We sell tools and machines to joinery shops and shopfitters that have no floor space for a flat-bed router.
They need a portable CNC milling robot that drives over the sheet it is cutting.

1. Volume: 500 a year.
2. One person carries it with both hands. Ready to work, it weighs at most 18 kg.
3. Cords aside, and with the router at any height, it stays within 460 × 460 mm and 350 mm high.
4. The spindle is our trim router: 230 V, 710 W, 1.5 kg, ER11 collet, barrel 58 mm across and 80 mm long, cord with IEC 60320 C14 plug. The owner changes it with hand tools.
5. It cuts through 30 mm board with a cutter standing 40 mm out of the collet.
6. It follows any path at 3 m/min, sharp corners included, and can cut up to the sheet's edge.
7. It holds its path against 30 N sideways at the cutter. A snag of 80 N does no damage.
8. It crosses its own cuts, up to 8 mm wide.
9. Our two measuring towers at the sheet's edge give its place. Their wires run level, 260 and 271 mm above the sheet. Each ends in a clip that slides on a dovetail 7.8 mm wide with a 4.6 mm waist. The robot adds at most 0.5 mm of error at the cutter.
10. It collects its own chips and holds 5 litres.
11. It runs on 230 V and draws at most 1,200 W. The lead stays clear of the cut and stands a 100 N pull.
12. The stop button, or opening the cutter guard, cuts power to router and drives, whatever the control program does.
13. It works in dusty shops at 5 to 35 °C.
14. The maker builds small machines and runs its own plastic moulds. It has no pressure die casting, and its assemblers do no fitting by hand.

---

**What the cutter asks of the chassis**

The robot is its own machine bed, so its weight and grip limit the cut. At 15 kg it presses on the sheet with 147 N. The load cases are 30 N sideways while cutting, an 80 N snag, and 100 N on the mains lead.

**Three wheels, with the cutter outside them**

| Layout | At the brief's limits | Verdict |
|---|---|---|
| Two driven wheels and a castor, cutter 159 mm ahead | A sideways cut at 50 mm/s turns the robot at 0.31 rad/s (50 / 159), so its heading swings on every path but straight ahead | Out |
| Four mecanum wheels | On a warped sheet one wheel lifts, unless they are sprung, and springs let the cutter's height change | Out |
| Three omni wheels at 120° | Moves any way without turning; all three touch, even on a warped sheet | Chosen |

A cutter in the middle would balance better. But the front wheels' outer rows touch the sheet 100 mm ahead of centre, so it could never reach an edge. At 159 mm ahead it stands 59 mm beyond those contacts. The price is that a side load also tries to turn the robot.

**A wheel that crosses its own cut**

Each row has five barrel rollers on a 94 mm circle. A roller covers 49° of its 72° pitch, so a single row would drop 0.9 mm in each gap. Three rows, staggered by 24°, keep at least two on the sheet. Rows are 23 mm apart, so an 8 mm cut that runs along them can swallow only one. Over a cut across them the wheel dips 0.17 mm (47 − √(47² − 4²)).

Rollers need 0.5 mm of end play to suit moulded parts. That play lies in the driving direction. With the gearbox's 8 arcmin (0.11 mm at the tread), lost motion is about 0.6 mm. The towers see it, but the controller can correct it only afterwards.

**Grip runs out before torque**

For a side force F at the cutter, balance gives 0.63 F on each front wheel and 0.37 F on the rear. In the worst direction, between sideways and ahead, one front wheel takes 0.85 F. At 30 N it pushes with 26 N, or 1.2 N m at 47 mm radius. A 0.55 N m stepper with a 10:1 planetary gearbox gives 2.6 N m rated, and a wheel slips at about 1.5 N m. At 75°/s the tread runs at 3.7 m/min.

The wheel's outer row stands 76.5 mm outside the outer of two 6803 bearings, which are 17 mm apart. With half the loaded weight, 78 N, all on that row, the bearing sees 78 × 93.5 / 17 = 430 N, against a static rating of about 0.9 kN. The gearbox shaft is left with little but torque.

**Plunging without lifting the robot**

- The carriage moves 48 mm down and 63 mm up. At the bottom the collet touches the sheet, so a cutter 40 mm out reaches 40 mm deep.
- A Tr8 × 2 screw on a stepper gives 200 N. That exceeds the robot's weight, so the controller limits it to 50 N. The screw's 5° lead angle locks itself, so there is no brake.
- Two 12 mm profile rails stand 50 mm apart and 83 mm behind the cutter. A sideways snag puts 80 × 83 / 50 = 133 N on each block, rated 3.72 kN. The cutter's tip hangs 95 mm below the blocks' middle, so each also takes a moment of 3.8 N m.
- Two 5 mm plates reach through 6 mm slots in the front cover to the router clamp. Brushes close the slots and keep most dust off rails and screw.

**Chips go under the floor and up the back**

A brush ring surrounds the cutter. Air runs through a tunnel under the pan, up a hose, through a 24 V, 100 W blower and into a bin wrapped round the column. We estimate 15 litres a second: 21 m/s at the tunnel's 58 × 12 mm mouth and 19 m/s in the 32 mm hose. The bin lies between the deck and the carrying handles, and slides out backwards.

**One mast for wires and lead**

A hollow mast carries two swivelling collars for the tower wires, and the lead comes down through its 6.6 mm bore. Wires and lead therefore both leave from the top. The wires give only the mast's place, so an encoder under the lower collar and a gyro give the heading. The cutter is 156.5 mm from the mast: 0.1° of error moves it 0.27 mm.

**Power and stopping**

The router draws 3.1 A and the 24 V, 200 W supply 1 A. Stop button and guard switch form one hard-wired loop. It drops the drive relay and a two-pole relay in the router's supply. A second router relay obeys the controller.

The lead has a slack loop and a clamp on the head plate, and its earth core goes straight to a screw there. Mains runs that pass other leads are sheathed. The router's cord loops outside to a socket at the front.

A 40 mm fan draws about 3 litres a second through the hood, which carries off 43 W at a 12 K rise. At 35 °C the supply then sees 47 °C, and it gives full power up to 50 °C. The heat of supply, drivers and motors has yet to be summed: above 54 W (43 × 15 / 12) the fan must grow.

**Pieces, materials and what each process asks**

| Pieces | Material | Process and consequence |
|---|---|---|
| Base pan | A356 | Sand cast: 6 mm walls, 1.5° draft, seats milled |
| Column, carriage, drive brackets, router clamp | 6061-T6 | Sawn from extrusions, so each has one constant section, then milled |
| Head plate; mast bridge | S235; DX51D | Laser cut; the bridge is bent |
| Plates to the clamp | Stainless 304 | Laser cut, dowel holes made in a jig |
| Front cover, tunnel plate | Stainless 430 | Laser cut; the cover is bent, and holds the guard's magnets |
| Covers, handle housing, louvres | PC-ABS V0 | Moulded; covers and housing have 2.5 mm walls |
| Bin tub and collar, guard | PC | Moulded; the guard is clear |
| Bin lid, brush ring, wire collars | ABS | Moulded |
| Wheel stars, volute, impeller | PA6-GF30 | Moulded; all 18 stars are alike |
| Rollers | TPU on acetal | Overmoulded |
| Axles; hubs; mast | C45; 11SMnPb30; stainless 303 | Turned |
| Filters, gaskets, seals; bin bung; circuit boards | Felt and foam; EPDM; FR4 | Die cut; moulded; etched |

Motors, gearboxes, rails, bearings, supply, fan, encoder, switches and fittings are bought.

Dowels set the tower on the pan, the drives, the plates and the clamp. Each is pressed into one piece and slips into a hole 0.06 mm larger in the other. Each hole lies in a 0.05 mm zone. At worst a drive's two holes in the pan stand 0.05 mm too far apart and its bracket's 0.025 mm too close, which is more than the slip takes up. The holes of the head plate, the left plate to the clamp and the clamp itself can miss in the same way. So that nothing is fitted by hand, these zones must shrink.

**Order of assembly and service**

1. Drives, boards and hose go into the pan.
2. The tower is built apart, with column, carriage, head plate, blower, supply and mast. It is lowered on and screwed from below.
3. Leads are plugged in. Front cover, lower cover, handle housing and top cover follow.
4. Collars, wheels, clamp, router, guard and bin come last.

Guard and bin pull off against magnets. Two clamp screws and a set screw free the router. The handles carry the robot through four posts to the pan.

**Check against the brief**

The model that follows still lacks the larger bin, closer dowel holes, the guard's hand screw with its switch, and the lead's arm; the robot can't be released without them.

| Need | Verdict |
|---|---|
| 500 a year | Processes suit it; not costed |
| One person, 18 kg | Mass met: 15 kg; the handles' strength is to be tested |
| 460 × 460 × 350 mm | Met: 418 × 406 × 297 mm, router fully up; the lead's bend spring is not counted |
| Our router, hand tools | Met: 58.03 mm bore for the 58 mm barrel; three hex socket screws free it |
| 30 mm board | Met: 40 mm deep |
| 3 m/min, any path, to the edge | Speed met: 3.7 m/min. The edge is reached along the sides, but **missed near the sheet's corners**: within about 150 mm of one, a front wheel runs off the sheet. The manual has the shop fix boards as thick as the sheet flush against it there, to carry that wheel, and the controller asks for them before it cuts there. The buyer has yet to say whether that will do |
| 30 N at the cutter | To be tested; we expect a wheel to skid at about 38 N in the worst direction (1.5 N m / 0.047 m / 0.85) |
| 80 N snag | The wheels skid first, which spoils the cut; damage to be tested |
| Cross 8 mm cuts | Met by geometry; a wheel dips about 0.2 mm |
| Tower wires | Met while cutting: the dovetails, 7.8 mm wide with a 4.6 mm waist, stand at 256 to 262 and 267 to 273 mm; raised by more than 25 mm, the router stands in the way of a wire that runs forward. So the controller homes before the wires are clipped on, then stops the lift at 15 mm, which leaves 10 mm for a sagging wire and the cutter 23 mm clear of the sheet (48 + 15 − 40) |
| 0.5 mm added error | **Missed** so far; heading alone gives 0.27 mm after calibration. The wheels' 0.6 mm of lost motion exceeds the limit by itself; how the controller takes it up before it shows at the cutter has to be worked out |
| Collects its chips | To be tested |
| 5 litres | **Missed: 3.7 litres** |
| 1,200 W | Met: rated at 1,200 W; router and supply at full load come to about 940 W (4.1 A) |
| Lead clear of the cut | **Missed by the robot alone**: met only while the lead is held up overhead. An arm that does so, fixed off the robot, must come with it; its reach and its fixing have to be worked out |
| 100 N on the lead | Lead and mast to be tested; mast stress is 107 MPa. **Missed**: a level pull tips the robot at about 45 N (147 × 88 / 289, weight taken at the centre), and at less when it pulls forward, since the router stands ahead. So the arm must take the 100 N at a clamp of its own; how little pull it can leave on the mast has to be worked out |
| Stop and guard | Met for cutting power. **Missed for the run-down**: the router has no brake, and the guard pulls off while the cutter still turns. A captive hand screw must hold the guard on: its first turn opens the stop loop, and undoing it takes longer than the run-down. That time must be tested, as it sets the length of thread; the screw's place and its switch have to be worked out |
| 5 to 35 °C, dust | To be tested, once the hood's heat is summed |
| No die casting, no fitting by hand | First met: the pan is sand cast. Second **missed** at worst: pairs of dowel holes can differ by 0.075 mm and more, against 0.06 mm of slip |

The bin's volume, the sheet's corners, the guard's hold, the lead, the wheels' lost motion and the dowels' fit fall short. The bin must gain 1.3 litres (5 − 3.7). The rear wheel reaches 68 mm farther back than the bin, but the bin's sides draw in toward the rear: carried on over that length, they would enclose 0.9 litres at most (68 × 89 × 153 mm). So the bin must grow wider as well as longer; its new shape, and the effect on balance, have to be worked out. The wheels have no brakes or encoders, so holding relies on motor current and the towers. The wheel screws clamp through nylon and keep little preload; thread locker holds them.

design.py (build123d, millimetres) builds the pieces and their assembly, and ends with product, the parts list, where each made piece names the folder of its shop programs. Its other words: bodies: what moves as one, the first standing still; joins: how the copies of a body hold; joints: a tree, each at 0 in the pose drawn; stops: copies that meet at the end of a range; couples: gears, screws, belts and cables; rolls: how it runs on the floor; cables: drawn only; order: each copy with the way it comes from, and how far; show: about six seconds of the product at work; along: threaded on before the wire is fixed; bends: pressed aside as the other moves; yearly: how many are made in a year; spec: the ratings, loads, sizes and flows of such a product; drives: what moves each axis; tools: tool points with their payload; tolerances: datums, sizes and fits that matter, by piece. Part 1 of 5:

FILE: design.py
"""Portable CNC milling robot: three omni wheels, a plunging trim router and a built-in chip extractor."""
import functools
import math

from build123d import *

# x runs forward to the router, y to the robot's left; the origin is on the sheet, midway between the wheels.


def polar(angle, out, across=0.0):
    """The point that lies out along a direction and across to its left."""
    c, s = math.cos(math.radians(angle)), math.sin(math.radians(angle))
    return out * c - across * s, out * s + across * c


def meet(angle_a, out_a, angle_b, out_b):
    """The corner between two faces, each given by its direction and its distance from the origin."""
    turn = math.radians(angle_b - angle_a)
    return polar(angle_a, out_a, (out_b - out_a * math.cos(turn)) / math.sin(turn))


def other_side(half):
    return [(x, -y, *rest) for x, y, *rest in reversed(half)]


def both_sides(half):
    return [*half, *other_side(half)]


def lean(height, degrees):
    return height * math.tan(math.radians(degrees))


# ---- Wheels
WHEEL_ANGLES = (-60, 60, 180)  # right, left, rear
WHEEL_SPINS = (110, 306, 79)
WHEEL_R, WHEEL_MID, ROW = 47, 178, 23  # radius, centre to the middle row, row pitch
REAR_IN = 5  # the rear wheel, with its drive and its face of the base, stands so much nearer the centre
ROLLERS, ROLLER_AT, TYRE_L = 5, 36, 39
CORE_D, CORE_BORE, CORE_FLANGE_D, CORE_L = 8, 3.2, 11, 41
ROLLER_FLOAT, ROLLER_ROOM = 0.5, 0.6  # end play between two mouldings of +-0.2 each, and the room round a tyre
THRUST_PAD = (8, 1.6)  # (diameter, thickness) round each end of a pin; a roller's flange runs on it
PIN_D, PIN_L = 3, 48
STAR_WEB, STAR_DISH, STAR_RIB, STAR_TIP, STAR_WALL, STAR_RECESS = 8, 5.5, 9.7, 3.5, 2.2, 5.5  # heights from a row's mid plane
STAR_VALLEY, STAR_NECK, STAR_POINT = (24.2, 5), (38, 2), (45.6, 6.4)  # (out, across) of the star's outline
WHEEL_PCD, STAR_BOSS_D, WHEEL_RECESS_D = 28, 8.4, 18

# ---- Wheel drives, measured along each axle from the robot's centre
WHEEL_IN = WHEEL_MID - 1.5 * ROW
HUB_D, HUB_FLANGE, HUB_BOSS_D, HUB_L = 36, 11, 22, 14
BRACKET_IN, BRACKET_OUT, BRACKET_LIP, BRACKET_LIP_D = 102, WHEEL_IN - HUB_L - 0.5, 2, 23.5
BRACKET_L = BRACKET_OUT - BRACKET_IN
BRACKET_HALF, BRACKET_FOOT_HALF, BRACKET_FOOT_T, BRACKET_RAW_D = 22, 34, 10, 21
BRACKET_SCREWS = [(BRACKET_IN + u, t) for u in (5.5, BRACKET_L - 5.5) for t in (-28.5, 28.5)]
BRACKET_DOWELS = [(BRACKET_IN + BRACKET_L / 2, t) for t in (-28.5, 28.5)]
PAD_Z, DOWEL_D, DOWEL_PRESS, DOWEL_SLIP = 24, 4, -0.01, 0.06  # a dowel's hole is so much wider where it is pressed in, and where it slips in
DOWEL_POSITION = 0.05  # the zone in which each dowel's hole lies; the slip leaves room for it, and for zinc or anodising
AXLE_BEARING = (17, 26, 5)  # 6803
AXLE_D, AXLE_COLLAR_D, AXLE_BORE_DEPTH, AXLE_SET_AT, AXLE_TAP_DEPTH = 12, 20, 22, 12, 12
KEY_W, KEY_L, KEY_DEPTH, KEYWAY_TO = 4, 10, 2.5, 7.8  # DIN 6885 on a 12 shaft
GEARBOX_L, GEARBOX_D, GEARBOX_PILOT, GEARBOX_PCD, GEARBOX_RATIO = 39, 40, 2.9, 34, 10
GEARBOX_SHAFT_D, GEARBOX_SHAFT_L, GEARBOX_FLAT = 10, 22, 4
AXLE_IN = BRACKET_IN + 3
AXLE_SHOULDER = WHEEL_IN - HUB_L - AXLE_IN
AXLE_COLLAR_TO = BRACKET_OUT - BRACKET_LIP - AXLE_BEARING[2] - AXLE_IN
AXLE_L = WHEEL_MID + ROW + STAR_RECESS - 0.5 - AXLE_IN
KEY_AT = AXLE_SHOULDER + HUB_L / 2 + 0.5
NEMA_SIDE, NEMA_PITCH, NEMA_PILOT_D = 42.3, 31, 22  # NEMA 17
WHEEL_MOTOR_L, PLUNGE_MOTOR_L = 48, 40
SEAL_D, SEAL_T, SEAL_SEAT_R = 43.4, 3, 20.7

# ---- Base
FRONT, FLANK, BACK_FLANK = 113, 142, 125  # centre to the front, the wheel faces and the long faces
BASE_PLAN = both_sides([(*meet(0, FRONT, 60, FLANK), 24), (*meet(60, FLANK, 120, BACK_FLANK), 22), (*meet(120, BACK_FLANK, 180, FLANK - REAR_IN), 17)])
PAN_Z, PAN_KNEE_Z, SEAM_Z, PAN_CHAMFER, PAN_DRAFT = 11, 23, 48, 10, 1.5
PAN_WALL, PAN_FLOOR, TUNNEL_WALL = 6, 9, 4.5
DECK_KNEE_Z, DECK_Z, DECK_CHAMFER, PLINTH_Z, COVER_DRAFT = 73, 81, 11, 93, 2
WALL = 2.5  # moulded covers
COVER_SCREWS = both_sides([polar(60, 120, 47), (REAR_IN - 120, 45)])
POSTS = both_sides([(76, 53.5), (-15, 53.5)])
POST_L, POST_TAB = 60, 4
POST_Z = PLINTH_Z - POST_TAB - POST_L
LOUVRE_HALF, LOUVRE_Z, LOUVRE_NOTCH_Y = 37, (54, 78), 28
LOUVRE_SLOTS = ((-28, 6.6), (-16, 6.6), (0, 13), (16, 6.6), (28, 6.6))  # (across, width)
LOUVRE_BACK, LOUVRE_LAP = WALL + 1.3, 2.5  # its flange behind the cover's face and round the window
LOUVRE_BAR, LOUVRE_FILTER_T = (5, 1.5), 3  # the bar that keeps fingers out of the middle slot: width, depth behind the cover's face
OUTLET_Y, OUTLET_Z, OUTLET_PAD = -64.5, 60.5, (31, 80, 0.8)  # pad: width, top, how far it stands proud
OUTLET_CUT, OUTLET_FLANGE = (24.8, 32.5), (27, 34.5)
OUTLET_BARB, OUTLET_HOOK = 1.1, (FRONT - PAN_WALL + 1, 0.3)  # how far its barbs stand out; the milled back of the pan's wall beside it, and the hook's play there
OUTLET_RIB = (-50, 2.3, 99, 103)  # backs the strip of cover between outlet and front cover: y, thickness, x of its back at the top and at the foot
OUTLET_SILL_Z = OUTLET_Z - OUTLET_CUT[1] / 2 - 0.4
C13_NOSE, C14_MOUTH, C14_SHROUD = (23.2, 15.4), (24.2, 16.2), (27.6, 19.6)  # IEC 60320
USB_ACROSS, USB_Z, USB_CUT, USB_PITCH = 48, 44.5, (8.4, 12), 18
ROCKER_ACROSS, ROCKER_CUT, ROCKER_PAD = -58, (19.2, 13), (24, 65, 0.8)  # mains switch on the left flank; its pad keeps the flange off the cast wall
ROCKER_Z = SEAM_Z + ROCKER_CUT[1] / 2  # the pan's milled rim is the cut-out's sill
FUSE_ACROSS, FUSE_Z, FUSE_D = -56, 37, 12  # its holder stands in the pan's wall under the switch
TUNNEL_MOUTH, TUNNEL_END, TUNNEL_ROOF_Z, TUNNEL_PLATE_T = 29, 11.5, 23, 1.5  # half widths
RISER_X, SPIGOT_D, SPIGOT_BORE, SPIGOT_TOP = 47, 32, 25, 45
TUNNEL_SCREWS, TUNNEL_TAP_DEPTH = both_sides([(88, 31), (52, 21)]), 5.5
BOARD_Z, BOARD_T = 29, 1.6  # live leads end 6 and more from the casting
CONTROL_SIDE, CONTROL_TAB = [(116, 62, 2), (68, 62, 2), (62, 52, 2)], [(62, 6, 2), (46, 6, 2), (46, -28, 2), (62, -36, 2)]  # the tab carries the brake clamp
CONTROL_BOARD = [*CONTROL_SIDE, *CONTROL_TAB, *other_side(CONTROL_SIDE)]  # (out, across) behind the right louvre
CONTROL_HOLES = [*both_sides([(111, 57), (72, 57)]), (67, 3.25)]
MAINS_BOARD = [(114, -42, 2), (114, 62, 2), (68, 62, 2), (62, 52, 2), (62, -42, 2)]  # behind the left louvre
MAINS_HOLES = [(67, -37), (109, -37), (67, -5), (109, -5), (82, 57), (109, 57)]
DRIVER_OUT, DRIVER_ROWS = 86, {"rear wheel": -26, "left wheel": -6.5, "right wheel": 13, "plunge": 32.5}  # the stepper drivers
GAP_PAD, GAP_PAD_AT, HEAT_RIB_Z = (10, 70, 2), (DRIVER_OUT, 3.25), BOARD_Z - 1.5  # leads their heat into a rib of the pan
EARTH_AT = (54, 24)  # (out, across)
# Where the keyed sockets stand on the two boards, as (out, across)
CONTROL_PLUGS = {"supply": (70, -43), **{axis: (74, row) for axis, row in DRIVER_ROWS.items()}, "blower": (106, 37), "home": (82.5, 57.5), "stop": (93, 57.5), "guard": (102, 57.5),
                 "usb": (97, 48), "heading": (82, 48), "bin": (69, 46), "link": (111.5, -42), "aerial": (105, -8)}
MAINS_PLUGS = {"in": (83.6, -33), "switch": (106, -22), "supply": (83.6, -18), "router": (71, 14.5), "earth": (68, -19), "link": (96, 49)}

# ---- Column covers
PANEL_X, PANEL_HALF, PANEL_T, PANEL_BEND_R, PANEL_FOOT_Z = 112, 46, 2, 7, 14
HOUSING_Y, HOUSING_Z, HOUSING_BACK, HOUSING_DRAFT = 62, 205, -55, 0.6
HOUSING_PLAN = both_sides([(PANEL_X, 54, 7), (104, HOUSING_Y, 7), (-31.8, HOUSING_Y, 7), (HOUSING_BACK, 28, 7)])
TOP_EDGE_R = 7
TOP_PLAN = both_sides([(x, y, TOP_EDGE_R) for x, y in ((PANEL_X, 54), (75, 91), (-8, 97), (HOUSING_BACK, 28))])
TOP_Z, EAVE_Z, BROW_Z, BROW_X = 251, 241.5, 243, 79
HIP_RUNS = (39, 60, 30, 30)  # eave to flat top: front corner, handle, rear corner, rear
HANDLE_JOINT, HANDLE_UNDER, HANDLE_ROOT_Z = (86, 227), (88.5, 219.5), 193  # (y, z) where each levels off
HAND_PLAN = [(-11, 43, 8), (76, 43, 8), (83, 59, 8), (68, 76, 10), (5, 76, 10), (-11, 57, 8)]
SCOOP_Z = 219
HANDLE_ARCH, HANDLE_BAR = (-4, 80), (-2, 72)  # x from which the underside's arch is drawn, the corners of its level stretch 4 and 10 inside them; x between which the joint runs level
HANDLE_BEVEL = ((-20, 92.5), (90, 88))  # (x, y) of the line where the bevel of the bar's outer edge leaves its underside
HANDLE_SCREWS, HANDLE_BOSS_Z, HANDLE_SEAT_Z = both_sides([(62, 84), (12, 86)]), 232, 238.5
TONGUE = [(103, PANEL_HALF), (BROW_X, 29), (44, 29), (20, 13)]  # the front cover as it runs over the top
TONGUE_SCREWS, BUTTON_X, BUTTON_D = both_sides([(40, 17)]), 47, 12
PANEL_SCREW_Y, PANEL_SCREW_Z, PANEL_TAP_DEPTH = 37.5, 19, 7
PANEL_NOTCH = (2 * TUNNEL_MOUTH + 5.4, 2 * (TUNNEL_ROOF_Z - PANEL_FOOT_Z))  # passes the brush ring's duct
PANEL_SEAT_HALF = 43  # the milled face of the pan on which it lies
SLOT_Y, SLOT_W, SLOT_Z = 27.5, 6, (41, 228)
SLOT_BRUSH = (10, 193, 1.2)  # closes each slot from behind
FOOT_HALF, FOOT_RIB, LIMITER = 9, (1.6, 15), (4.2, 6, 9, 1)  # the housing's feet; ribs: thickness, height; limiter: bore, sleeve, flange, its thickness
LUG_Y, LUG_Z, LUG_T = (42, 52), (168.5, 196), 2.4
FAN_AT, FAN_PAD, FAN_SCREW_HOLE = (-5, 218), 0.8, 4.4  # (y, z) of the fan in the top cover's rear wall, behind the bin
FAN_SIDE, FAN_T, FAN_PITCH, FAN_BORE, FAN_HUB, FAN_FLANGE, FAN_BLADES = 40, 15, 32, 37.4, 22, 3.5, 7
FAN_SLOTS, FAN_SLOT_W, FAN_SLOT_PITCH, FAN_SLOT_Z = 7, 3, 4.5, HOUSING_Z + 2.5

# ---- Bin
BIN_FRONT, BIN_FLANK, BIN_BACK_FLANK, BIN_REAR, BIN_IN, BIN_IN_BACK = 111, 144.5, 125, 139, 65.5, -78
BIN_OUTER = [(BIN_FRONT, BIN_IN, 8), (*meet(0, BIN_FRONT, 60, BIN_FLANK), 24), (*meet(60, BIN_FLANK, 120, BIN_BACK_FLANK), 20), (*meet(120, BIN_BACK_FLANK, 180, BIN_REAR), 20)]
BIN_INNER = [(BIN_IN_BACK, 30, 8), (-35, BIN_IN, 8)]
BIN_PLAN = [*both_sides(BIN_OUTER), *other_side(BIN_INNER), *BIN_INNER]
BIN_KNEE_Z, BIN_SEAM_Z, BIN_CHAMFER, BIN_WALL, TUB_DRAFT, BIN_DRAFT, BIN_LIP = 90, 152, 10.5, 3, 2, 2.5, 2
BIN_ARCH = (13, 36, 95.5)  # half widths and height of the arch that passes the rear wheel
# Sloping faces as (z at the centre, rise per mm of x, rise per mm of y away from the middle)
BIN_RIM, BIN_RIM_TOP = ((192.8, 0.02, -0.138), (198, -0.1, -0.167), (203, -0.24, -0.277)), 218
LID_FRONT, LID_REAR, LID_TOP, LID_WALL, LID_BEVEL = (223, -0.055, -0.25), (231, -0.24, -0.42), 234, 2.2, (11, 7.5)
LID_SCREWS = both_sides([(103.3, 81), polar(120, 117.7, -72), polar(120, 117.7, 0), (-76.5, 42), (-42, 68.8)])
LID_SCREWS += both_sides([polar(180, 131.7, -40)])
LID_SEAL = (3, 2.2)  # foam tape on the rim, free and squeezed
LID_HEADROOM, LID_LEAD_IN = 3, (80, 0.25)  # under the handles; lead-in: from x, fall per mm
FILTERS = (([(20, 82, 3), (90, 80, 3), (92, 98, 6), (21, 138, 3)], LID_FRONT),
           ([(-25, 82, 3), (11, 81, 3), (12, 133, 3), (-45, 102, 3)], LID_FRONT),
           ([(-88, 47, 3), (-43, 81, 3), (-58, 94, 3), (-112, 63, 3)], LID_REAR))
FILTER_T, FILTER_LAP = 1.5, 2
BIN_MAGNET_Y, BIN_MAGNET, STRIKE = -14, (15, 5), (18, 2)  # (diameter, thickness); 40 N hold the bin against its gasket's 5 N
BUNG_Z, BUNG_PLAN, BUNG_GRIP = 123, (-21, 21, -35, 35, 12), 0.4  # the opening in the rear wall by which the bin is emptied

# ---- Router, clamp and guard
ROUTER_X, BARREL_D, BARREL_Z, COLLET_Z = 159, 58, (82, 162), 48
CLAMP_D, CLAMP_Z, CLAMP_BACK, CLAMP_HALF, CLAMP_SLIT, CLAMP_SET_Z = 71, (92.5, 158), 118, 25, 2, 133
CLAMP_BOLT_X, CLAMP_BOLT_Z = 123, (99.5, 151)
SEAT_STOCK, SEAT_BAND, CLAMP_PLAY = 0.5, 0.015, 0.06  # the blades' seats on clamp and carriage are milled to plus or minus the band, the clamp's narrower by the play
BLADE_T, BLADE_FRONT, CLAMP_DOWEL_Z = 5, 133, (111, 139)  # the dowels keep the router square to the plunge
GUARD_R, GUARD_Z, GUARD_DRAFT, GUARD_BACK, GUARD_FLOOR_Z, GUARD_HOLE_D = 46.5, (8, 168), 1, 113.6, 22, 54
GUARD_WING_Y, GUARD_WING_Z, GUARD_SILL_Z, GUARD_NOTCH = 36, 122, 46.5, (162, 24, 140)  # notch: x, radius, floor
GUARD_MAGNET, GUARD_MAGNET_D, WING_MAGNET, WING_MAGNET_D, MAGNET_T = (17, 38), 12, (41.8, 115), 8, 3  # (y, z)
GUARD_RIBS, GUARD_BLEND = (8, 12, 17, 22), 3  # y of the ribs on its back wall
GUARD_PEG, GUARD_PEG_D, PEG_SLOT_L = (39.5, 34), 6, 6.8  # (y, z); the pegs carry it: the left one centres it, the right one stands in a slot
SENSING_MAGNET, REED_WINDOW = (-WING_MAGNET[0], 62), (10, 16)  # (y, z) of the guard switch's own magnet, and the notch that keeps the front cover's steel clear of it
GUARD_SEAL = (2 * TUNNEL_MOUTH + 6, 4, 2)  # closes the suction duct between the guard and the front cover
BRUSH_R, BRUSH_T, BRUSH_TAIL, RING_RIBS, RING_STEPS = 45, 3, (113, 28.5), 37, (17.5, 20)  # tail: (x, y) of its end under the duct
SCREEN_BARS, SCREEN_BAR_T = 7, 1.5  # across the ring's duct

# ---- Plunge axis
PLUNGE = (-48, 63)
COLUMN_X, COLUMN_HALF, COLUMN_FLANGE, COLUMN_Z = (67, 76, 105), 48, 8, (29, 192)  # x: back, rail seat, front
COLUMN_SCREWS, COLUMN_TAP_DEPTH, COLUMN_HEAD_Z = both_sides([(100, 44), (72, 43)]), 11, COLUMN_Z[0] - 8
COLUMN_DOWELS, DOWEL_DEPTH = both_sides([(86, 44)]), 7
RAIL_Y, RAIL_L, RAIL_Z, RAIL_PITCH, RAIL_SCREWS = 25, 158, 110.5, 25, 6  # miniature 12 rails
BLOCK_H, BLOCK_PITCH = 13, 20
CARRIAGE_Z, CARRIAGE_HALF, CARRIAGE_T, CARRIAGE_FRONT, NUT_BLOCK_HALF, NUT_BLOCK_BACK = (80, 126), 39.5, 10, 108, 11, 77.5
CARRIAGE_BACK = COLUMN_X[1] + BLOCK_H
CARRIAGE_MID = sum(CARRIAGE_Z) / 2
BLADE_SCREW_X, BLADE_SCREW_Z, BLADE_TAP_DEPTH, BLADE_DOWEL_Z, BLADE_DOWEL_DEPTH = 103.5, (85.5, 103, 120.5), 9, (94, 112), 5.2
LEAD_X, LEAD_D, LEAD_L, LEAD, NUT_SEAT_Z, NUT_PCD, NUT_BORE, NUT_TAP_DEPTH = 88.5, 8, 150, 2, 118, 16, 10.5, 8
HEAD_T, HEAD_BACK, HEAD_SINK_D, HOME_AT = 5, -50, 6.72, (93, 35)
HEAD_Z = COLUMN_Z[1] + HEAD_T
HOME_Z, HOME_FLAG = COLUMN_Z[1] - 0.4, (8, 1.8, 6)  # the sensor sees the flag, a steel screw's head on the carriage, 1 before the bumpers; head, its height, shank
SUPPLY_X, SUPPLY_SIZE, SUPPLY_FAN = 47, (39, 103, 62), (35, 10, 32.5, 43.5)  # its own fan: side, depth, y, distance under the head plate
SUPPLY_SCREWS = both_sides([(57, 20), (37, 20)])
BUMPERS = both_sides([(94, 18)])
STRIP_AT, STRIP_PITCH, STRIP_W, STRIP_WIRE_Z, STRIP_SEAT_Z = (-17, 17), 8, 16.5, 3.4, 6.4  # the terminal strip that takes the mains lead
STRIP_SCREWS = [(STRIP_AT[0], STRIP_AT[1] + side * STRIP_PITCH / 2) for side in (-1, 1)]
CORD_D, CORD_CLAMP_AT, CORD_CLAMP_H, GROMMET_AT, GROMMET_D = 6.2, (13, 14), 12, (-22, 38), 12  # the lead is H05VV-F 3G0.75
CORD_CLAMP_SCREWS = [(CORD_CLAMP_AT[0], CORD_CLAMP_AT[1] + side * 7.5) for side in (-1, 1)]
HEAD_EARTHS, EARTH_LUG_L, EARTH_LUG_T, EARTH_WASHER = ((-30, 2.5, 0), (-40, 21.5, 90)), 13, 0.8, (4.1, 7.6, 0.9)  # (x, y, the lug's heading): the mains lead's earth, and the one that goes on
GUARD_REED, BIN_REED, REED_OFFSET, AERIAL_AT = (4.5, 10, 28), (4, 6, 23), 6, (-26, 17)  # the switches that sense guard and bin stand with one end at their magnets

# ---- Blower
BLOWER_AT, IMPELLER_D, VANES, VOLUTE_Z, VOLUTE_WALL = (-10, -14), 50, 7, 168, 2.2
VOLUTE_RADII, DUCT_W = (27.5, 38), 22  # the scroll's radius at its tongue and at its outlet, and the outlet's width
VOLUTE_SCREWS = [(BLOWER_AT[0] + polar(a, r)[0], BLOWER_AT[1] + polar(a, r)[1]) for a, r in ((72, 44.5), (200, 36.5), (318, 41))]
DUCT_Y, DUCT_Z = BLOWER_AT[1] + VOLUTE_RADII[1] - DUCT_W / 2, (VOLUTE_Z + VOLUTE_WALL + COLUMN_Z[1]) / 2
DUCT_H, GASKET_T, GASKET_RIM = COLUMN_Z[1] - VOLUTE_Z - VOLUTE_WALL, 4, 4
GRILLE_BARS, GRILLE_BAR_T = 2, 2  # leave slots of 6 in the outlet, 18 from the impeller
BLOWER_MOTOR, BLOWER_PITCH, BLOWER_SHAFT_D, IMPELLER_HUB_L, IMPELLER_DROP = (28, 28), 19, 4, 14, 7.5
IMPELLER_T, IMPELLER_HUB_D, VANE_H, VANE_T, VANE_FULL_R = 2, 9, 15.5, (1.8, 1.2), 12  # a vane's thickness at root and tip; it rises from the hub to its full height at this radius

# ---- Mast
MAST_X, MAST_D, MAST_BORE, MAST_SHOULDER_D = 2.5, 10, 6.6, 13
COLLAR_D, COLLAR_H, COLLAR_PITCH, HOOK_L, HOOK_W = 24, 10, 11, 31.5, 8
HOOK_BEVEL, HOOK_ARM_Z, HOOK_NOSE, HOOK_WAIST, HOOK_HEAD_Z = 2, 4.5, 24.5, 4.6, (7.5, 9.2)  # nose: from the mast to its centre; head: where it flares
COLLAR_Z = TOP_Z + 0.8
MAST_BEARING = (10, 19, 5)  # 6800
COLLAR_SEAT_D = MAST_BEARING[1] - 0.09
HEADING_RING, READER_H, READER_R = (14.5, 21, 3), 5.6, 9.2  # the heading encoder's ring under the yellow collar, and its read head on the bridge
READER_SCREWS = [(MAST_X + side * 6.5, -17.5) for side in (-1, 1)]
BRIDGE_X, BRIDGE_HALF, BRIDGE_FOOT, BRIDGE_T, BRIDGE_R = (-10, 58), 32, 16, 3, 3
TONGUE_POST_L, DRIVER_HOLE_D = 8, 5
BRIDGE_Z = TOP_Z - PANEL_T - TONGUE_POST_L
BRIDGE_SCREWS, BRIDGE_WASHER = both_sides([(48, 42), (0, 42)]), (4.3, 9, 0.8)  # the washers keep the screws' tips off the power supply
MAST_NUT_Z = COLLAR_Z + COLLAR_PITCH + COLLAR_H + 0.5
MAST_TOP, MAST_FOOT = MAST_NUT_Z + 10, BRIDGE_Z - 13
GLAND_Z, GLAND_H, GLAND_D, SPRING_D = MAST_NUT_Z + 5.5, 10.5, 12, 7.6
SPRING_PATH = [(MAST_X, 0, GLAND_Z + GLAND_H), (MAST_X, 0, 302), (0, -1.5, 323), (-4.5, -6, 342), (-11, -12.5, 360)]
PLUG_HEADING, PLUG_RISE, PLUG_ROLL = 230, 38, -65

UP = (Align.CENTER, Align.CENTER, Align.MIN)
DOWN = (Align.CENTER, Align.CENTER, Align.MAX)
FAR = 400


# ---- Sketches and bodies that several pieces use
def outline(corners, inset=0.0, z=0.0):
    """A face through corners (x, y, radius), counterclockwise, with every side moved in by inset."""
    points, arcs = [Vector(c[0], c[1], z) for c in corners], []
    for k, corner in enumerate(corners):
        before, after = (points[k] - points[k - 1]).normalized(), (points[(k + 1) % len(points)] - points[k]).normalized()
        turn = math.atan2(before.cross(after).Z, before.dot(after))
        inward = Vector(0, 0, 1).cross(before + after).normalized()
        tip = points[k] + inward * (inset / math.cos(turn / 2))
        r = max(corner[2] - math.copysign(1, turn) * inset, 1) if len(corner) > 2 and corner[2] else 0
        run = r * math.tan(abs(turn) / 2)
        arcs.append((tip - before * run, tip + inward * math.copysign(r / math.cos(turn / 2) - r, turn), tip + after * run, r))
    edges = []
    for k, (start, middle, end, r) in enumerate(arcs):
        edges.append(Edge.make_line(arcs[k - 1][2], start))
        if r:
            edges.append(Edge.make_three_point_arc(start, middle, end))
    return Face(Wire(edges))


def stack(corners, *levels):
    """The same outline at several (z, inset): the sections of a drafted body."""
    return [outline(corners, inset, z) for z, inset in levels]


def oblong(x0, x1, y0, y1, r=0):
    return [(x1, y0, r), (x1, y1, r), (x0, y1, r), (x0, y0, r)]


def drafted(corners, *levels):
    return Solid.make_loft([face.outer_wire() for face in stack(corners, *levels)], ruled=True)


def peg(at, d, root, tip, draft=1.0):
    """An upright boss or core pin that has the diameter d at its tip and grows toward its root."""
    return Solid.make_cone(d / 2 + lean(abs(tip - root), draft), d / 2, abs(tip - root), Plane((at[0], at[1], root), z_dir=(0, 0, tip - root)))


def slope(z, per_x, per_y):
    return Plane((0, 0, z), x_dir=(1, 0, per_x), z_dir=(-per_x, -per_y, 1))


def beneath(planes, wall=0.0, left_only=False):
    """All that lies behind every one of the planes, by wall or more."""
    block = Solid.make_box(2 * FAR, FAR if left_only else 2 * FAR, FAR, Plane((-FAR, 0 if left_only else -FAR, 0)))
    for plane in planes:
        block = block.split(plane.offset(-wall), keep=Keep.BOTTOM)
    return block


def along_x(points, start=-FAR, end=FAR):
    """A prism of a section (y, z)."""
    return Solid.extrude(Plane.YZ.offset(start) * outline(points), (end - start, 0, 0))


def radial(angle):
    """The frame of a wheel's drive, with x along its axle."""
    return Rot(0, 0, angle) * Pos(-REAR_IN if angle == WHEEL_ANGLES[2] else 0, 0)


def on_drive(angle, out, across=0.0):
    return tuple((radial(angle) * Pos(out, across)).position)[:2]


def on_flank(angle, across, z, wall_draft, depth=0.0):
    """A place on one of the base's long faces, with z pointing out of it."""
    out = BACK_FLANK - lean(z - SEAM_Z, wall_draft)
    return Rot(0, 0, angle) * Pos(out, across, z) * Rot(0, -wall_draft, 0) * Location(Plane.YZ) * Pos(0, 0, -depth)


# ---- Base
def seat_reliefs():
    """Where the cutter runs out on each side of the front cover's seat."""
    sill, back = TUNNEL_ROOF_Z + TUNNEL_WALL, PANEL_X - PANEL_T - 1.2
    return [drafted(oblong(back, FAR, *sorted((side * PANEL_SEAT_HALF, side * (PANEL_HALF + 0.5)))), (0, -lean(sill, 1)), (sill, 0)) for side in (-1, 1)]


def pan_body(wall=0.0, stock=0.0):
    """The pan's outside, or with wall the room in it."""
    knee, foot, top = PAN_KNEE_Z + 0.4 * wall, PAN_Z + PAN_FLOOR if wall else PAN_Z - stock, SEAM_Z + stock + wall
    face, half, sill = PANEL_X - PANEL_T + max(stock, 1), PANEL_HALF + 0.5, TUNNEL_ROOF_Z + TUNNEL_WALL
    with BuildPart() as body:
        loft(stack(BASE_PLAN, (foot, PAN_CHAMFER + 0.55 * wall + 0.78 * stock), (knee, lean(SEAM_Z - knee, PAN_DRAFT) + wall), (top, lean(SEAM_Z - top, PAN_DRAFT) + wall)), ruled=True)
        if not wall:  # a square front behind the guard, open above its sill for the carriage
            loft(stack(oblong(90, face, -half, half), (foot, lean(sill - foot, 1)), (sill, 0)), ruled=True)
            loft(stack(oblong(face, FAR, -half, half), (0, -lean(sill, 1)), (sill, 0)), ruled=True, mode=Mode.SUBTRACT)
            loft(stack(oblong(100, FAR, -half, half), (sill, 0), (top + 1, -0.4)), ruled=True, mode=Mode.SUBTRACT)
            add(seat_reliefs(), mode=Mode.SUBTRACT)
            if not stock:
                extrude(outline(oblong(PANEL_X - PANEL_T, FAR, -PANEL_HALF, PANEL_HALF)), sill, mode=Mode.SUBTRACT)
    return body.part


def tunnel_plan(front=130):
    """The suction tunnel under the pan, from the brush ring to the riser."""
    return both_sides([(front, TUNNEL_MOUTH), (98, TUNNEL_MOUTH, 12), (RISER_X - 15, TUNNEL_END, 14)])


def tunnel_room():
    return drafted(tunnel_plan(), (PAN_Z - 3, -0.45), (TUNNEL_ROOF_Z, 0))


def board_bosses():
    return [polar(-120, *at) for at in CONTROL_HOLES] + [polar(120, *at) for at in MAINS_HOLES]


def under_drivers(margin):
    """The gap pad's outline, wider by margin, on a flank that faces along x."""
    (out, across), (w, length, _) = GAP_PAD_AT, GAP_PAD
    return oblong(out - w / 2 - margin, out + w / 2 + margin, across - length / 2 - margin, across + length / 2 + margin, 3)


def make_pan_casting(stock=0.0):
    """The pan before it is drilled, with stock on the faces that are milled."""
    floor = PAN_Z + PAN_FLOOR - 1
    with BuildPart() as pan:
        add(pan_body(stock=stock))
        add(pan_body(PAN_WALL), mode=Mode.SUBTRACT)
        # tunnel roof, riser and the seat of the column
        loft(stack(tunnel_plan(104), (floor, -TUNNEL_WALL - 0.4), (TUNNEL_ROOF_Z + TUNNEL_WALL, -TUNNEL_WALL)), ruled=True)
        add([drafted(oblong(63.5, 108.5, *sorted((side * 22, side * 61)), 6), (floor, -0.3), (TUNNEL_ROOF_Z + TUNNEL_WALL - 0.5, 0)) for side in (-1, 1)])
        add([peg(at, 12, floor, COLUMN_Z[0] + stock, 1.5) for at in COLUMN_SCREWS + COLUMN_DOWELS])
        add([peg(at, 11, TUNNEL_ROOF_Z + 1, COLUMN_Z[0] + stock, 1.5) for at in BUMPERS])
        add(peg((RISER_X, 0), SPIGOT_D, TUNNEL_ROOF_Z, SPIGOT_TOP))
        # pads for the drives, bosses for covers, posts, boards and earth, and the rib under the drivers
        for angle in WHEEL_ANGLES:
            for side in (-1, 1):
                pad = oblong(BRACKET_IN, BRACKET_OUT, side * BRACKET_SCREWS[1][1] - 5.5, side * BRACKET_SCREWS[1][1] + 5.5, 4)
                add(radial(angle) * drafted(pad, (floor, -0.4), (PAD_Z + stock, 0)))
        add([peg(at, 11, floor, SEAM_Z + stock, 1.5) for at in COVER_SCREWS])
        add([peg(at, 10, floor, POST_Z + stock, 1.5) for at in POSTS])
        add([peg(at, 8, floor, BOARD_Z + stock, 2) for at in board_bosses()])
        add(peg(polar(120, *EARTH_AT), 10, floor, PAD_Z + stock, 2))
        add(Rot(0, 0, -120) * drafted(under_drivers(1), (floor, -0.4), (HEAT_RIB_Z + stock, 0)))
        add(tunnel_room(), mode=Mode.SUBTRACT)
        # notches for the hubs and the USB socket
        for angle in WHEEL_ANGLES:
            notch = both_sides_y([(SEAL_SEAT_R, WHEEL_R - SEAL_SEAT_R, 20), (SEAL_SEAT_R + 0.6, WHEEL_R + 15)])
            add(radial(angle) * along_x(notch, FLANK - 8, FLANK + 5), mode=Mode.SUBTRACT)
        notch = oblong(BACK_FLANK - 10, BACK_FLANK + 5, USB_ACROSS - USB_CUT[0] / 2, USB_ACROSS + USB_CUT[0] / 2)
        add(Rot(0, 0, -120) * drafted(notch, (USB_Z - USB_CUT[1] / 2, 0), (SEAM_Z + 5, -0.4)), mode=Mode.SUBTRACT)
    return pan.part


def pan_holes():
    """The holes drilled from above, as (place, z of the mouth, diameter, depth) under each name."""
    return {"bracket": ([on_drive(a, *at) for a in WHEEL_ANGLES for at in BRACKET_SCREWS], PAD_Z, 4, 7.5),
            "dowel": ([on_drive(a, *at) for a in WHEEL_ANGLES for at in BRACKET_DOWELS], PAD_Z, DOWEL_D + DOWEL_PRESS, 6),
            "column dowel": (COLUMN_DOWELS, COLUMN_Z[0], DOWEL_D + DOWEL_PRESS, 6),
            "earth": ([polar(120, *EARTH_AT)], PAD_Z, 4, 7.5),
            "board": (board_bosses(), BOARD_Z, 3, 7.5),
            "post": (POSTS, POST_Z, 4, 10),
            "cover": (COVER_SCREWS, SEAM_Z, 4, 10)}


def make_base_pan():
    with BuildPart() as pan:
        add(make_pan_casting())
        for places, z, d, depth in pan_holes().values():
            with Locations(*[(*at, z) for at in places]):
                Cylinder(d / 2, depth, align=DOWN, mode=Mode.SUBTRACT)
        with Locations((RISER_X, 0, SPIGOT_TOP)):
            Cylinder(SPIGOT_BORE / 2, SPIGOT_TOP - TUNNEL_ROOF_Z + 1, align=DOWN, mode=Mode.SUBTRACT)
        with Locations(*[(*at, PAN_Z - 1) for at in COLUMN_SCREWS]):
            Cylinder(2.25, COLUMN_Z[0], align=UP, mode=Mode.SUBTRACT)
            Cylinder(4, COLUMN_HEAD_Z - PAN_Z + 1, align=UP, mode=Mode.SUBTRACT)
        with Locations(*[(*at, PAN_Z) for at in TUNNEL_SCREWS]):
            Cylinder(1.5, TUNNEL_TAP_DEPTH, align=UP, mode=Mode.SUBTRACT)
        with Locations(*[Pos(PANEL_X - PANEL_T, side * PANEL_SCREW_Y, PANEL_SCREW_Z) * Rot(0, 90, 0) for side in (-1, 1)]):
            Cylinder(1.5, PANEL_TAP_DEPTH, align=DOWN, mode=Mode.SUBTRACT)
        with Locations(*[on_flank(-120, USB_ACROSS + side * USB_PITCH / 2, USB_Z - 0.5, -PAN_DRAFT) for side in (-1, 1)]):
            Cylinder(1.4, 2 * PAN_WALL + 2, mode=Mode.SUBTRACT)
        with Locations(on_flank(120, FUSE_ACROSS, FUSE_Z, -PAN_DRAFT)):
            Cylinder(FUSE_D / 2 + 0.25, 2 * PAN_WALL + 2, mode=Mode.SUBTRACT)
        with Locations((FRONT, OUTLET_Y, OUTLET_SILL_Z)):
            Box(20, OUTLET_CUT[0] + 0.4, OUTLET_CUT[1], align=UP, mode=Mode.SUBTRACT)
        extrude(outline(oblong(FRONT - 10, OUTLET_HOOK[0], OUTLET_Y, -PANEL_HALF), z=OUTLET_SILL_Z), OUTLET_CUT[1], mode=Mode.SUBTRACT)
    return pan.part


def make_tunnel_plate():
    """Closes the suction tunnel from below."""
    with BuildPart() as plate:
        extrude(outline(both_sides([(PANEL_X - PANEL_T - 0.2, 37, 2), (82, 37, 10), (46, 27, 6), (26, 14, 8)])), TUNNEL_PLATE_T)
        with Locations(*TUNNEL_SCREWS):
            Hole(1.7)
    return plate.part


def deck_body(wall=0.0):
    """The lower cover's outside with its plinth and the pads of outlet and switch, or with wall the room in it."""
    foot, knee = SEAM_Z - bool(wall), DECK_KNEE_Z - 0.47 * wall
    rise = PLINTH_Z - DECK_KNEE_Z
    with BuildPart() as plinth:
        loft(stack(HOUSING_PLAN, (knee, 0.3 - 0.94 * rise + 0.9 * wall), (PLINTH_Z - wall, 0.3 + 0.4 * wall)), ruled=True)
        split(bisect_by=Plane((FRONT - wall, 0, SEAM_Z), z_dir=(1, 0, lean(1, COVER_DRAFT))), keep=Keep.BOTTOM)
    with BuildPart() as body:
        loft(stack(BASE_PLAN, (foot, lean(foot - SEAM_Z, COVER_DRAFT) + wall), (knee, lean(knee - SEAM_Z, COVER_DRAFT) + wall), (DECK_Z - wall, DECK_CHAMFER + 0.35 * wall)), ruled=True)
        add(plinth.part)
        for angle, face, across, size in ((0, FRONT, OUTLET_Y, OUTLET_PAD), (120, BACK_FLANK, ROCKER_ACROSS, ROCKER_PAD)):
            half, top, proud = size[0] / 2 - wall / 4, size[1] - wall, size[2] - wall
            pad = oblong(face - 20, face + proud, across - half, across + half, 1.5)
            add(Rot(0, 0, angle) * drafted(pad, (foot, lean(foot - SEAM_Z, COVER_DRAFT)), (top, lean(top - SEAM_Z, COVER_DRAFT))))
    return body.part


def panel_gap(narrow, wide, front=FRONT + 20):
    """The opening that a cover leaves for the front cover, between two heights; it widens toward the mould half that forms it."""
    return drafted(oblong(98, front, -PANEL_HALF - 0.2, PANEL_HALF + 0.2), (narrow, 0), (wide, -lean(abs(wide - narrow), 0.55)))


def housing_gap():
    """It ends behind the housing's lugs, which lap over the front cover."""
    return panel_gap(PLINTH_Z - 1, HOUSING_Z + 1, PANEL_X - 0.5)


def post_tabs(z0, z1, half):
    return [drafted(oblong(x - half, x + half, *sorted((math.copysign(49, y), math.copysign(HOUSING_Y - 2.2, y))), 2), (z0, 0), (z1, 0.05)) for x, y in POSTS]


def louvre_window():
    """The louvre's window, on a flank that faces along x."""
    return drafted(oblong(BACK_FLANK - 16, BACK_FLANK + 5, -LOUVRE_HALF, LOUVRE_HALF), (LOUVRE_Z[0], 0.1), (LOUVRE_Z[1], -0.2))


def seam_notch(angle, across, width, top):
    """A notch up from the seam in one of the lower cover's long faces."""
    return Rot(0, 0, angle) * drafted(oblong(BACK_FLANK - 8, BACK_FLANK + 5, across - width / 2, across + width / 2), (SEAM_Z - 1, -lean(top - SEAM_Z, 1)), (top, 0))


def outlet_rib():
    """It takes the pull on the outlet's inner barb, and its foot hooks behind the pan's wall."""
    (y, t, top, foot), hook, low = OUTLET_RIB, OUTLET_HOOK[0] - OUTLET_HOOK[1], OUTLET_SILL_Z + 0.4
    wall = [(FRONT - WALL / 2 - lean(z - SEAM_Z, COVER_DRAFT), z) for z in (SEAM_Z, PLINTH_Z)]
    with BuildPart() as rib:
        loft(stack(oblong(top - 1, FRONT, y - t / 2, y + t / 2), (low, lean(PLINTH_Z - low, 0.55)), (PLINTH_Z, 0)), ruled=True)
        extrude(Plane.XZ * outline([(top, PLINTH_Z), (foot, low), (hook - 1, low), (hook, low + 1), (hook, SEAM_Z), *wall]), HOUSING_Y, both=True, mode=Mode.INTERSECT)
    return rib.part

def make_lower_cover():
    with BuildPart() as cover:
        add(deck_body())
        add(deck_body(WALL), mode=Mode.SUBTRACT)
        loft(stack(HOUSING_PLAN, (PLINTH_Z - WALL - 0.3, 4.4), (PLINTH_Z + 1, 4.5)), ruled=True, mode=Mode.SUBTRACT)
        add(post_tabs(PLINTH_Z, PLINTH_Z - POST_TAB, 6))
        add(panel_gap(PLINTH_Z + 1, SEAM_Z - 1), mode=Mode.SUBTRACT)
        add(outlet_rib())
        # screw wells under the bin
        add([peg(at, 12, DECK_Z - 1, SEAM_Z) for at in COVER_SCREWS])
        add([peg(at, 8, DECK_Z + 1, SEAM_Z + WALL) for at in COVER_SCREWS], mode=Mode.SUBTRACT)
        with Locations(*[(*at, SEAM_Z) for at in COVER_SCREWS]):
            Cylinder(2.25, WALL, align=UP, mode=Mode.SUBTRACT)
        with Locations(*[(*at, PLINTH_Z) for at in POSTS]):
            Cylinder(LIMITER[1] / 2 + 0.2, POST_TAB, align=DOWN, mode=Mode.SUBTRACT)
        with Locations(*[radial(angle) * Pos(FLANK, 0, WHEEL_R) * Rot(0, 90, 0) for angle in WHEEL_ANGLES]):
            Cylinder(SEAL_SEAT_R, 12, mode=Mode.SUBTRACT)
        outlet = oblong(FRONT - 8, FRONT + 5, OUTLET_Y - OUTLET_CUT[0] / 2, OUTLET_Y + OUTLET_CUT[0] / 2)
        loft(stack(outlet, (SEAM_Z - 1, -0.3), (OUTLET_Z + OUTLET_CUT[1] / 2, 0)), ruled=True, mode=Mode.SUBTRACT)
        add([seam_notch(-120, USB_ACROSS, USB_CUT[0], USB_Z + USB_CUT[1] / 2), seam_notch(120, ROCKER_ACROSS, ROCKER_CUT[0], ROCKER_Z + ROCKER_CUT[1] / 2)], mode=Mode.SUBTRACT)
        add([Rot(0, 0, angle) * louvre_window() for angle in (-120, 120)], mode=Mode.SUBTRACT)
    return cover.part


def louvre_section(depth, low, high):
    """The line (out, z) that runs depth behind the lower cover's face, up its side and over its bevel."""
    knee_z, top_z = DECK_KNEE_Z - 0.47 * depth, DECK_Z - depth
    knee, top = BACK_FLANK - lean(knee_z - SEAM_Z, COVER_DRAFT) - depth, BACK_FLANK - DECK_CHAMFER - 0.35 * depth
    return [(BACK_FLANK - lean(low - SEAM_Z, COVER_DRAFT) - depth, low), (knee, knee_z), (knee + (top - knee) * (high - knee_z) / (top_z - knee_z), high)]


def louvre_back():
    """The line (out, z) of the louvre's back, on which its filter lies."""
    return louvre_section(LOUVRE_BACK, LOUVRE_Z[0] - 2.7, LOUVRE_Z[1] - 1.7)


def make_louvre():
    low, high = LOUVRE_Z[0] + 0.1, LOUVRE_Z[1] - 0.2
    with BuildPart() as louvre:
        extrude(Plane.XZ * outline([*louvre_section(0.2, low, high), *louvre_section(WALL + 0.5, low, high)[::-1]]), LOUVRE_HALF, both=True)
        add(Plane.YZ * drafted(oblong(0.3 - LOUVRE_HALF, LOUVRE_HALF - 0.3, low, high), (BACK_FLANK - 16, 0), (BACK_FLANK, 0.2)), mode=Mode.INTERSECT)
        with Locations(*[(BACK_FLANK, side * LOUVRE_NOTCH_Y, low) for side in (-1, 1)]):
            Box(3.6, 4, 2.4, mode=Mode.SUBTRACT)
        flange = louvre_back()
        extrude(Plane.XZ * outline([*louvre_section(WALL + 0.05, flange[0][1], flange[-1][1]), *flange[::-1]]), LOUVRE_HALF + LOUVRE_LAP, both=True)
        for y, width in LOUVRE_SLOTS:
            slot = oblong(y - width / 2, y + width / 2, low + 4, high - 2.5, 1.5)
            loft([Plane.YZ * face for face in stack(slot, (BACK_FLANK - 16, 0.3), (BACK_FLANK + 1, 0))], ruled=True, mode=Mode.SUBTRACT)
        width, depth = LOUVRE_BAR
        extrude(Plane.XZ * outline([*louvre_section(depth, low + 2, high - 1.5), *louvre_section(LOUVRE_BACK, low + 2, flange[-1][1])[::-1]]), width / 2, both=True)
    return louvre.part


def make_louvre_filter():
    """Coarse open-cell foam: it lets the cooling air in, and keeps chips off the boards."""
    with BuildPart() as foam:
        extrude(Plane.XZ * folded(louvre_back(), LOUVRE_FILTER_T, LOUVRE_FILTER_T), LOUVRE_HALF + LOUVRE_LAP, both=True)
    return foam.part


# ---- Column covers
def below_joint():
    """All that lies under the joint between the top cover and the handle housing."""
    y, z = HANDLE_JOINT
    with BuildPart() as body:
        add(along_x(both_sides_y([(FAR, 0), (FAR, z), (y, z, 22), (HOUSING_Y, HOUSING_Z, 4)])))
        for side in (-1, 1):
            bar = [outline(oblong(HANDLE_BAR[0] - run, HANDLE_BAR[1] + 1.2 * run, *sorted((side * (HOUSING_Y + 11 - run / 2), side * 120))), z=z - run) for run in (24, 0)]
            loft(bar, ruled=True)
    return body.part


def both_sides_y(half):
    return [*half, *[(-y, *rest) for y, *rest in reversed(half)]]


def below_handles(wall=0.0):
    """All that lies under the handles: each leg rises outward, and the bar is an arch between them."""
    y, z = HANDLE_UNDER
    back, front = HANDLE_ARCH
    arch = [(back - 15 - wall, z - 40), (front + 25 + wall, z - 40), (front - 10 + 0.4 * wall, z + wall, 24 + wall), (back + 4 - 0.5 * wall, z + wall, 7 + wall)]
    with BuildPart() as body:
        add(along_x(both_sides_y([(FAR, 0), (FAR, z + wall), (y - 0.41 * wall, z + wall), (HOUSING_Y - 10, HANDLE_ROOT_Z - 10 + 1.41 * wall)])))
        extrude(Plane.XZ * outline(arch), 120, both=True)
        for side in (-1, 1):
            feet = [(x, foot - 0.41 * wall) for x, foot in HANDLE_BEVEL]
            loft([Plane.YZ.offset(x) * outline([(side * (foot + out), z + wall + up) for out, up in ((0, 0), (15, 0), (15, 15))]) for x, foot in feet], ruled=True)
    return body.part


def housing_levels(inset, low=PLINTH_Z, high=HANDLE_JOINT[1] + 5):
    return [(z, inset + lean(HOUSING_Z - z, HOUSING_DRAFT)) for z in (low, high)]


def hand_holes(inset, low, high, draft):
    levels = [(z, inset - lean(z - HANDLE_JOINT[1], draft)) for z in (low, high)]
    return [drafted(HAND_PLAN, *levels), drafted(other_side(HAND_PLAN), *levels)]


def handle_body(wall=0.0):
    """The two handles' lower halves, or with wall the hollows in them."""
    with BuildPart() as body:
        loft(stack(TOP_PLAN, *housing_levels(wall, HANDLE_ROOT_Z - 5)), ruled=True)
        add(below_handles(wall), mode=Mode.SUBTRACT)
        add(hand_holes(-wall, HANDLE_ROOT_Z - 10, TOP_Z, -1), mode=Mode.SUBTRACT)
        loft(stack(oblong(-FAR, FAR, -HOUSING_Y, HOUSING_Y), *housing_levels(0 if wall else 1, HANDLE_ROOT_Z - 20, TOP_Z)), ruled=True, mode=Mode.SUBTRACT)
    return body.part


def duct_window(x0, x1, margin):
    """The chip duct's section between two x, wider by margin; it widens toward x1."""
    section = oblong(DUCT_Y - DUCT_W / 2, DUCT_Y + DUCT_W / 2, DUCT_Z - DUCT_H / 2, DUCT_Z + DUCT_H / 2, 2)
    return Plane.YZ * drafted(section, *sorted([(x0, -margin), (x1, -margin - lean(abs(x1 - x0), 1))]))


def guard_lugs():
    """The guard's upper edge stands under them."""
    section = [(LUG_Y[1], LUG_Z[0]), (LUG_Y[1], LUG_Z[1]), (LUG_Y[0] + 4, LUG_Z[1]), (LUG_Y[0], LUG_Z[1] - 5), (LUG_Y[0], LUG_Z[0])]
    return [Plane.YZ * drafted(half, (PANEL_X - 1.5, 0), (PANEL_X + 0.2 + LUG_T, 0.1)) for half in (section, both_sides_y(section)[len(section):])]


def foot_rib(x, side):
    (t, tall), foot, wall = FOOT_RIB, PLINTH_Z + POST_TAB, HOUSING_Y - WALL - 0.6
    levels = ((foot - 1, 49.3, t / 2), (foot + tall, wall - 0.3, t / 2 - lean(tall, 1)))
    return Solid.make_loft([outline(oblong(x - half, x + half, *sorted((math.copysign(y, side), math.copysign(wall + 0.6, side)))), z=z).outer_wire() for z, y, half in levels], ruled=True)


def make_handle_housing():
    with BuildPart() as housing:
        loft(stack(HOUSING_PLAN, *housing_levels(0)), ruled=True)
        add(handle_body())
        add(handle_body(WALL), mode=Mode.SUBTRACT)
        loft(stack(HOUSING_PLAN, *housing_levels(WALL, PLINTH_Z - 1, TOP_Z)), ruled=True, mode=Mode.SUBTRACT)
        add(below_joint(), mode=Mode.INTERSECT)
        add(guard_lugs())
        add(housing_gap(), mode=Mode.SUBTRACT)
        add([peg(at, 6.5, HANDLE_UNDER[1] + 1.5, HANDLE_BOSS_Z) for at in HANDLE_SCREWS])
        add([peg(at, 2.3, HANDLE_BOSS_Z, HANDLE_UNDER[1] + 2.2, 0.5) for at in HANDLE_SCREWS], mode=Mode.SUBTRACT)
        # ribbed feet for the four posts, by which the robot is carried, and the window for the chip duct
        add(post_tabs(PLINTH_Z, PLINTH_Z + POST_TAB, FOOT_HALF))
        add([foot_rib(x + side * (FOOT_HALF - 2.2), y) for x, y in POSTS for side in (-1, 1)])
        with Locations(*[(*at, PLINTH_Z) for at in POSTS]):
            Cylinder(LIMITER[1] / 2 - 0.05, POST_TAB, align=UP, mode=Mode.SUBTRACT)
        add(duct_window(HOUSING_BACK + 6, HOUSING_BACK - 4, GASKET_RIM + 0.3), mode=Mode.SUBTRACT)
    return housing.part


def hips():
    """The top cover's faces: the flat top, the brow, and a side and a hip on each edge of its plan."""
    fall = (TOP_Z - BROW_Z) / (PANEL_X - BROW_X)
    planes = [Plane.XY.offset(TOP_Z), slope(BROW_Z + PANEL_X * fall, -fall, 0)]
    for k, run in enumerate((None, *HIP_RUNS, *HIP_RUNS[2::-1])):
        a, b = Vector(TOP_PLAN[k - 1][:2]), Vector(TOP_PLAN[k][:2])
        outward = (b - a).normalized().cross(Vector(0, 0, 1))
        planes.append(Plane(a + Vector(0, 0, HOUSING_Z), z_dir=outward + Vector(0, 0, lean(1, 1))))
        if run:
            planes.append(Plane(a + Vector(0, 0, EAVE_Z), z_dir=outward * (TOP_Z - EAVE_Z) + Vector(0, 0, run)))
    return planes


def top_body(wall=0.0):
    """The top cover's outside less its hand holes, or with wall the room in it."""
    with BuildPart() as hands:
        add(hand_holes(-wall, HOUSING_Z - 5, TOP_Z + 5, 1))
        drop = 1.25 * wall
        scoop = [(HOUSING_Y - 0.5, HOUSING_Z - 10), (HOUSING_Y - 0.5, HOUSING_Z + 1 - drop), (HAND_PLAN[0][1] - 4, SCOOP_Z + 3 - drop)]
        add(along_x(both_sides_y(scoop)), mode=Mode.SUBTRACT)
    with BuildPart() as body:
        add(beneath(hips(), TOP_EDGE_R))
        offset(amount=TOP_EDGE_R - wall, kind=Kind.ARC)
        split(bisect_by=Plane.XY.offset(HOUSING_Z - 1 - wall))
        add(hands.part, mode=Mode.SUBTRACT)
    return body.part


def tongue_plan():
    return both_sides([(140, PANEL_HALF), *[(x, y, 4) for x, y in TONGUE]])


def fan_wall():
    """The outside of the top cover's rear wall on the fan's axis, with z pointing in and x down."""
    return Pos(HOUSING_BACK + lean(FAN_AT[1] - HOUSING_Z, 1), *FAN_AT) * Rot(0, 91, 0)


def fan_screws():
    return [(-FAN_PITCH / 2, side * FAN_PITCH / 2) for side in (-1, 1)]


def fan_openings():
    """Slots for the air, within the fan's bore, and holes for its screws."""
    (y, z), inside, slots = FAN_AT, HOUSING_BACK + WALL + FAN_PAD + 1, []
    for k in range(FAN_SLOTS):
        across = FAN_SLOT_PITCH * (k - (FAN_SLOTS - 1) / 2)
        top = z + math.sqrt((FAN_BORE / 2) ** 2 - (abs(across) + FAN_SLOT_W / 2) ** 2)
        slot = oblong(y + across - FAN_SLOT_W / 2, y + across + FAN_SLOT_W / 2, FAN_SLOT_Z, top, 1.2)
        slots.append(Plane.YZ * drafted(slot, (HOUSING_BACK - 1, -0.05), (inside, 0.05)))
    holes = [Plane.YZ * peg((y + across, z - down), FAN_SCREW_HOLE, HOUSING_BACK - 1, inside) for down, across in fan_screws()]
    return slots + holes


def top_room():
    """The room in the top cover, less the pad on which the fan clears the housing's wall."""
    seat = oblong(HOUSING_BACK, HOUSING_BACK + WALL + FAN_PAD, FAN_AT[0] - FAN_SIDE / 2, FAN_AT[0] + FAN_SIDE / 2)
    with BuildPart() as room:
        add(top_body(WALL))
        loft(stack(seat, *[(z, lean(HOUSING_Z - z, 1)) for z in (HOUSING_Z - 5, TOP_Z)]), ruled=True, mode=Mode.SUBTRACT)
    return room.part


def make_top_cover():
    with BuildPart() as cover:
        add(top_body())
        add(top_room(), mode=Mode.SUBTRACT)
        add(fan_openings(), mode=Mode.SUBTRACT)
        add(below_joint(), mode=Mode.SUBTRACT)
        loft(stack(tongue_plan(), (HOUSING_Z - 1, -0.7), (TOP_Z + 1, -0.25)), ruled=True, mode=Mode.SUBTRACT)
        add([peg(at, 11.5 if at[0] > BUTTON_X else 9, EAVE_Z, HANDLE_BOSS_Z) for at in HANDLE_SCREWS])
        add([peg(at, 6, TOP_Z, HANDLE_SEAT_Z) for at in HANDLE_SCREWS], mode=Mode.SUBTRACT)
        add([peg(at, 3.2, TOP_Z, HANDLE_BOSS_Z - 1, 0.5) for at in HANDLE_SCREWS], mode=Mode.SUBTRACT)
        add(peg((MAST_X, 0), MAST_SHOULDER_D + 1, TOP_Z + 1, TOP_Z - 4), mode=Mode.SUBTRACT)
    return cover.part


def panel_line():
    """The corners (x, z) of the front cover's outer face."""
    return [(PANEL_X, PANEL_FOOT_Z), (PANEL_X, BROW_Z), (BROW_X, TOP_Z), (TONGUE[-1][0], TOP_Z)]


def folded(line, t, r):
    """The section of a sheet of thickness t that lies left of a line of corners, with inner bend radius r."""
    points = [Vector(p) for p in line]
    ways = [(b - a).normalized() for a, b in zip(points, points[1:])]
    near, far = [], []
    for point, before, after in zip(points, [ways[0], *ways], [*ways, ways[-1]]):
        turn = math.atan2(before.cross(after).Z, before.dot(after))
        inner = point + Vector(0, 0, 1).cross(before + after).normalized() * (t / math.cos(turn / 2))
        near.append((point.X, point.Y, (r + t * (turn > 0)) * bool(turn)))
        far.append((inner.X, inner.Y, (r + t * (turn < 0)) * bool(turn)))
    return outline(near + far[::-1])


def make_front_cover():
    with BuildPart() as cover:
        extrude(Plane.XZ * folded(panel_line(), PANEL_T, PANEL_BEND_R), PANEL_HALF + 1, both=True)
        extrude(outline(tongue_plan()), TOP_Z + 1, mode=Mode.INTERSECT)
        with BuildSketch(Plane.YZ.offset(PANEL_X)):
            with Locations(*[(side * SLOT_Y, sum(SLOT_Z) / 2) for side in (-1, 1)]):
                SlotOverall(SLOT_Z[1] - SLOT_Z[0], SLOT_W, rotation=90)
            with Locations(*[(side * PANEL_SCREW_Y, PANEL_SCREW_Z) for side in (-1, 1)]):
                Circle(1.7)
            with Locations(GUARD_PEG):
                Circle(GUARD_PEG_D / 2 + 0.1)
            with Locations((-GUARD_PEG[0], GUARD_PEG[1])):
                RectangleRounded(PEG_SLOT_L, GUARD_PEG_D + 0.2, 1.5)
            with Locations((-PANEL_HALF, SENSING_MAGNET[1])):
                RectangleRounded(2 * REED_WINDOW[0], REED_WINDOW[1], 2)
            with Locations((0, PANEL_FOOT_Z)):
                RectangleRounded(*PANEL_NOTCH, 0.8)
        extrude(amount=-PANEL_T, mode=Mode.SUBTRACT)
        with Locations(*[(*at, TOP_Z) for at in TONGUE_SCREWS]):
            Hole(1.7, PANEL_T)
        with Locations((BUTTON_X, 0, TOP_Z)):
            Hole(BUTTON_D / 2 + 0.1, PANEL_T)
    return cover.part


def make_slot_brush():
    """Two rows of bristles that meet over a slot; drawn parted where the blade stands. Its front lies on x = 0."""
    w, length, t = SLOT_BRUSH
    with BuildPart() as brush:
        with Locations((0, 0, sum(SLOT_Z) / 2)):
            Box(t, w, length, align=(Align.MAX, Align.CENTER, Align.CENTER))
        with Locations((0, 0, sum(CLAMP_Z) / 2)):
            Box(3 * t, BLADE_T, CLAMP_Z[1] - CLAMP_Z[0] + 3, mode=Mode.SUBTRACT)
    return brush.part


# ---- Bin
def tub_body(wall=0.0, top=BIN_SEAM_Z):
    """The tub's outside, or with wall the room in it."""
    knee = BIN_KNEE_Z + 0.4 * wall
    with BuildPart() as body:
        loft(stack(BIN_PLAN, (DECK_Z + wall, BIN_CHAMFER + 0.43 * wall), (knee, wall + lean(BIN_SEAM_Z - knee, TUB_DRAFT)), (top, wall + lean(BIN_SEAM_Z - top, TUB_DRAFT))), ruled=True)
        crown, foot, z = BIN_ARCH
        add(along_x(both_sides_y([(foot + 1.6 + 1.88 * wall, DECK_Z - 1), (crown + 0.29 * wall, z + wall, 6 + wall)])), mode=Mode.SUBTRACT)
    return body.part


def bung_hole(end):
    """The opening in the tub's rear wall, carried outward to x = end."""
    low, high, *across, r = BUNG_PLAN
    inside = 6 - BIN_REAR
    return Plane.YZ * drafted(oblong(*across, BUNG_Z + low, BUNG_Z + high, r), (end, -lean(inside - end, 1) + 0.05), (inside, 0.05))
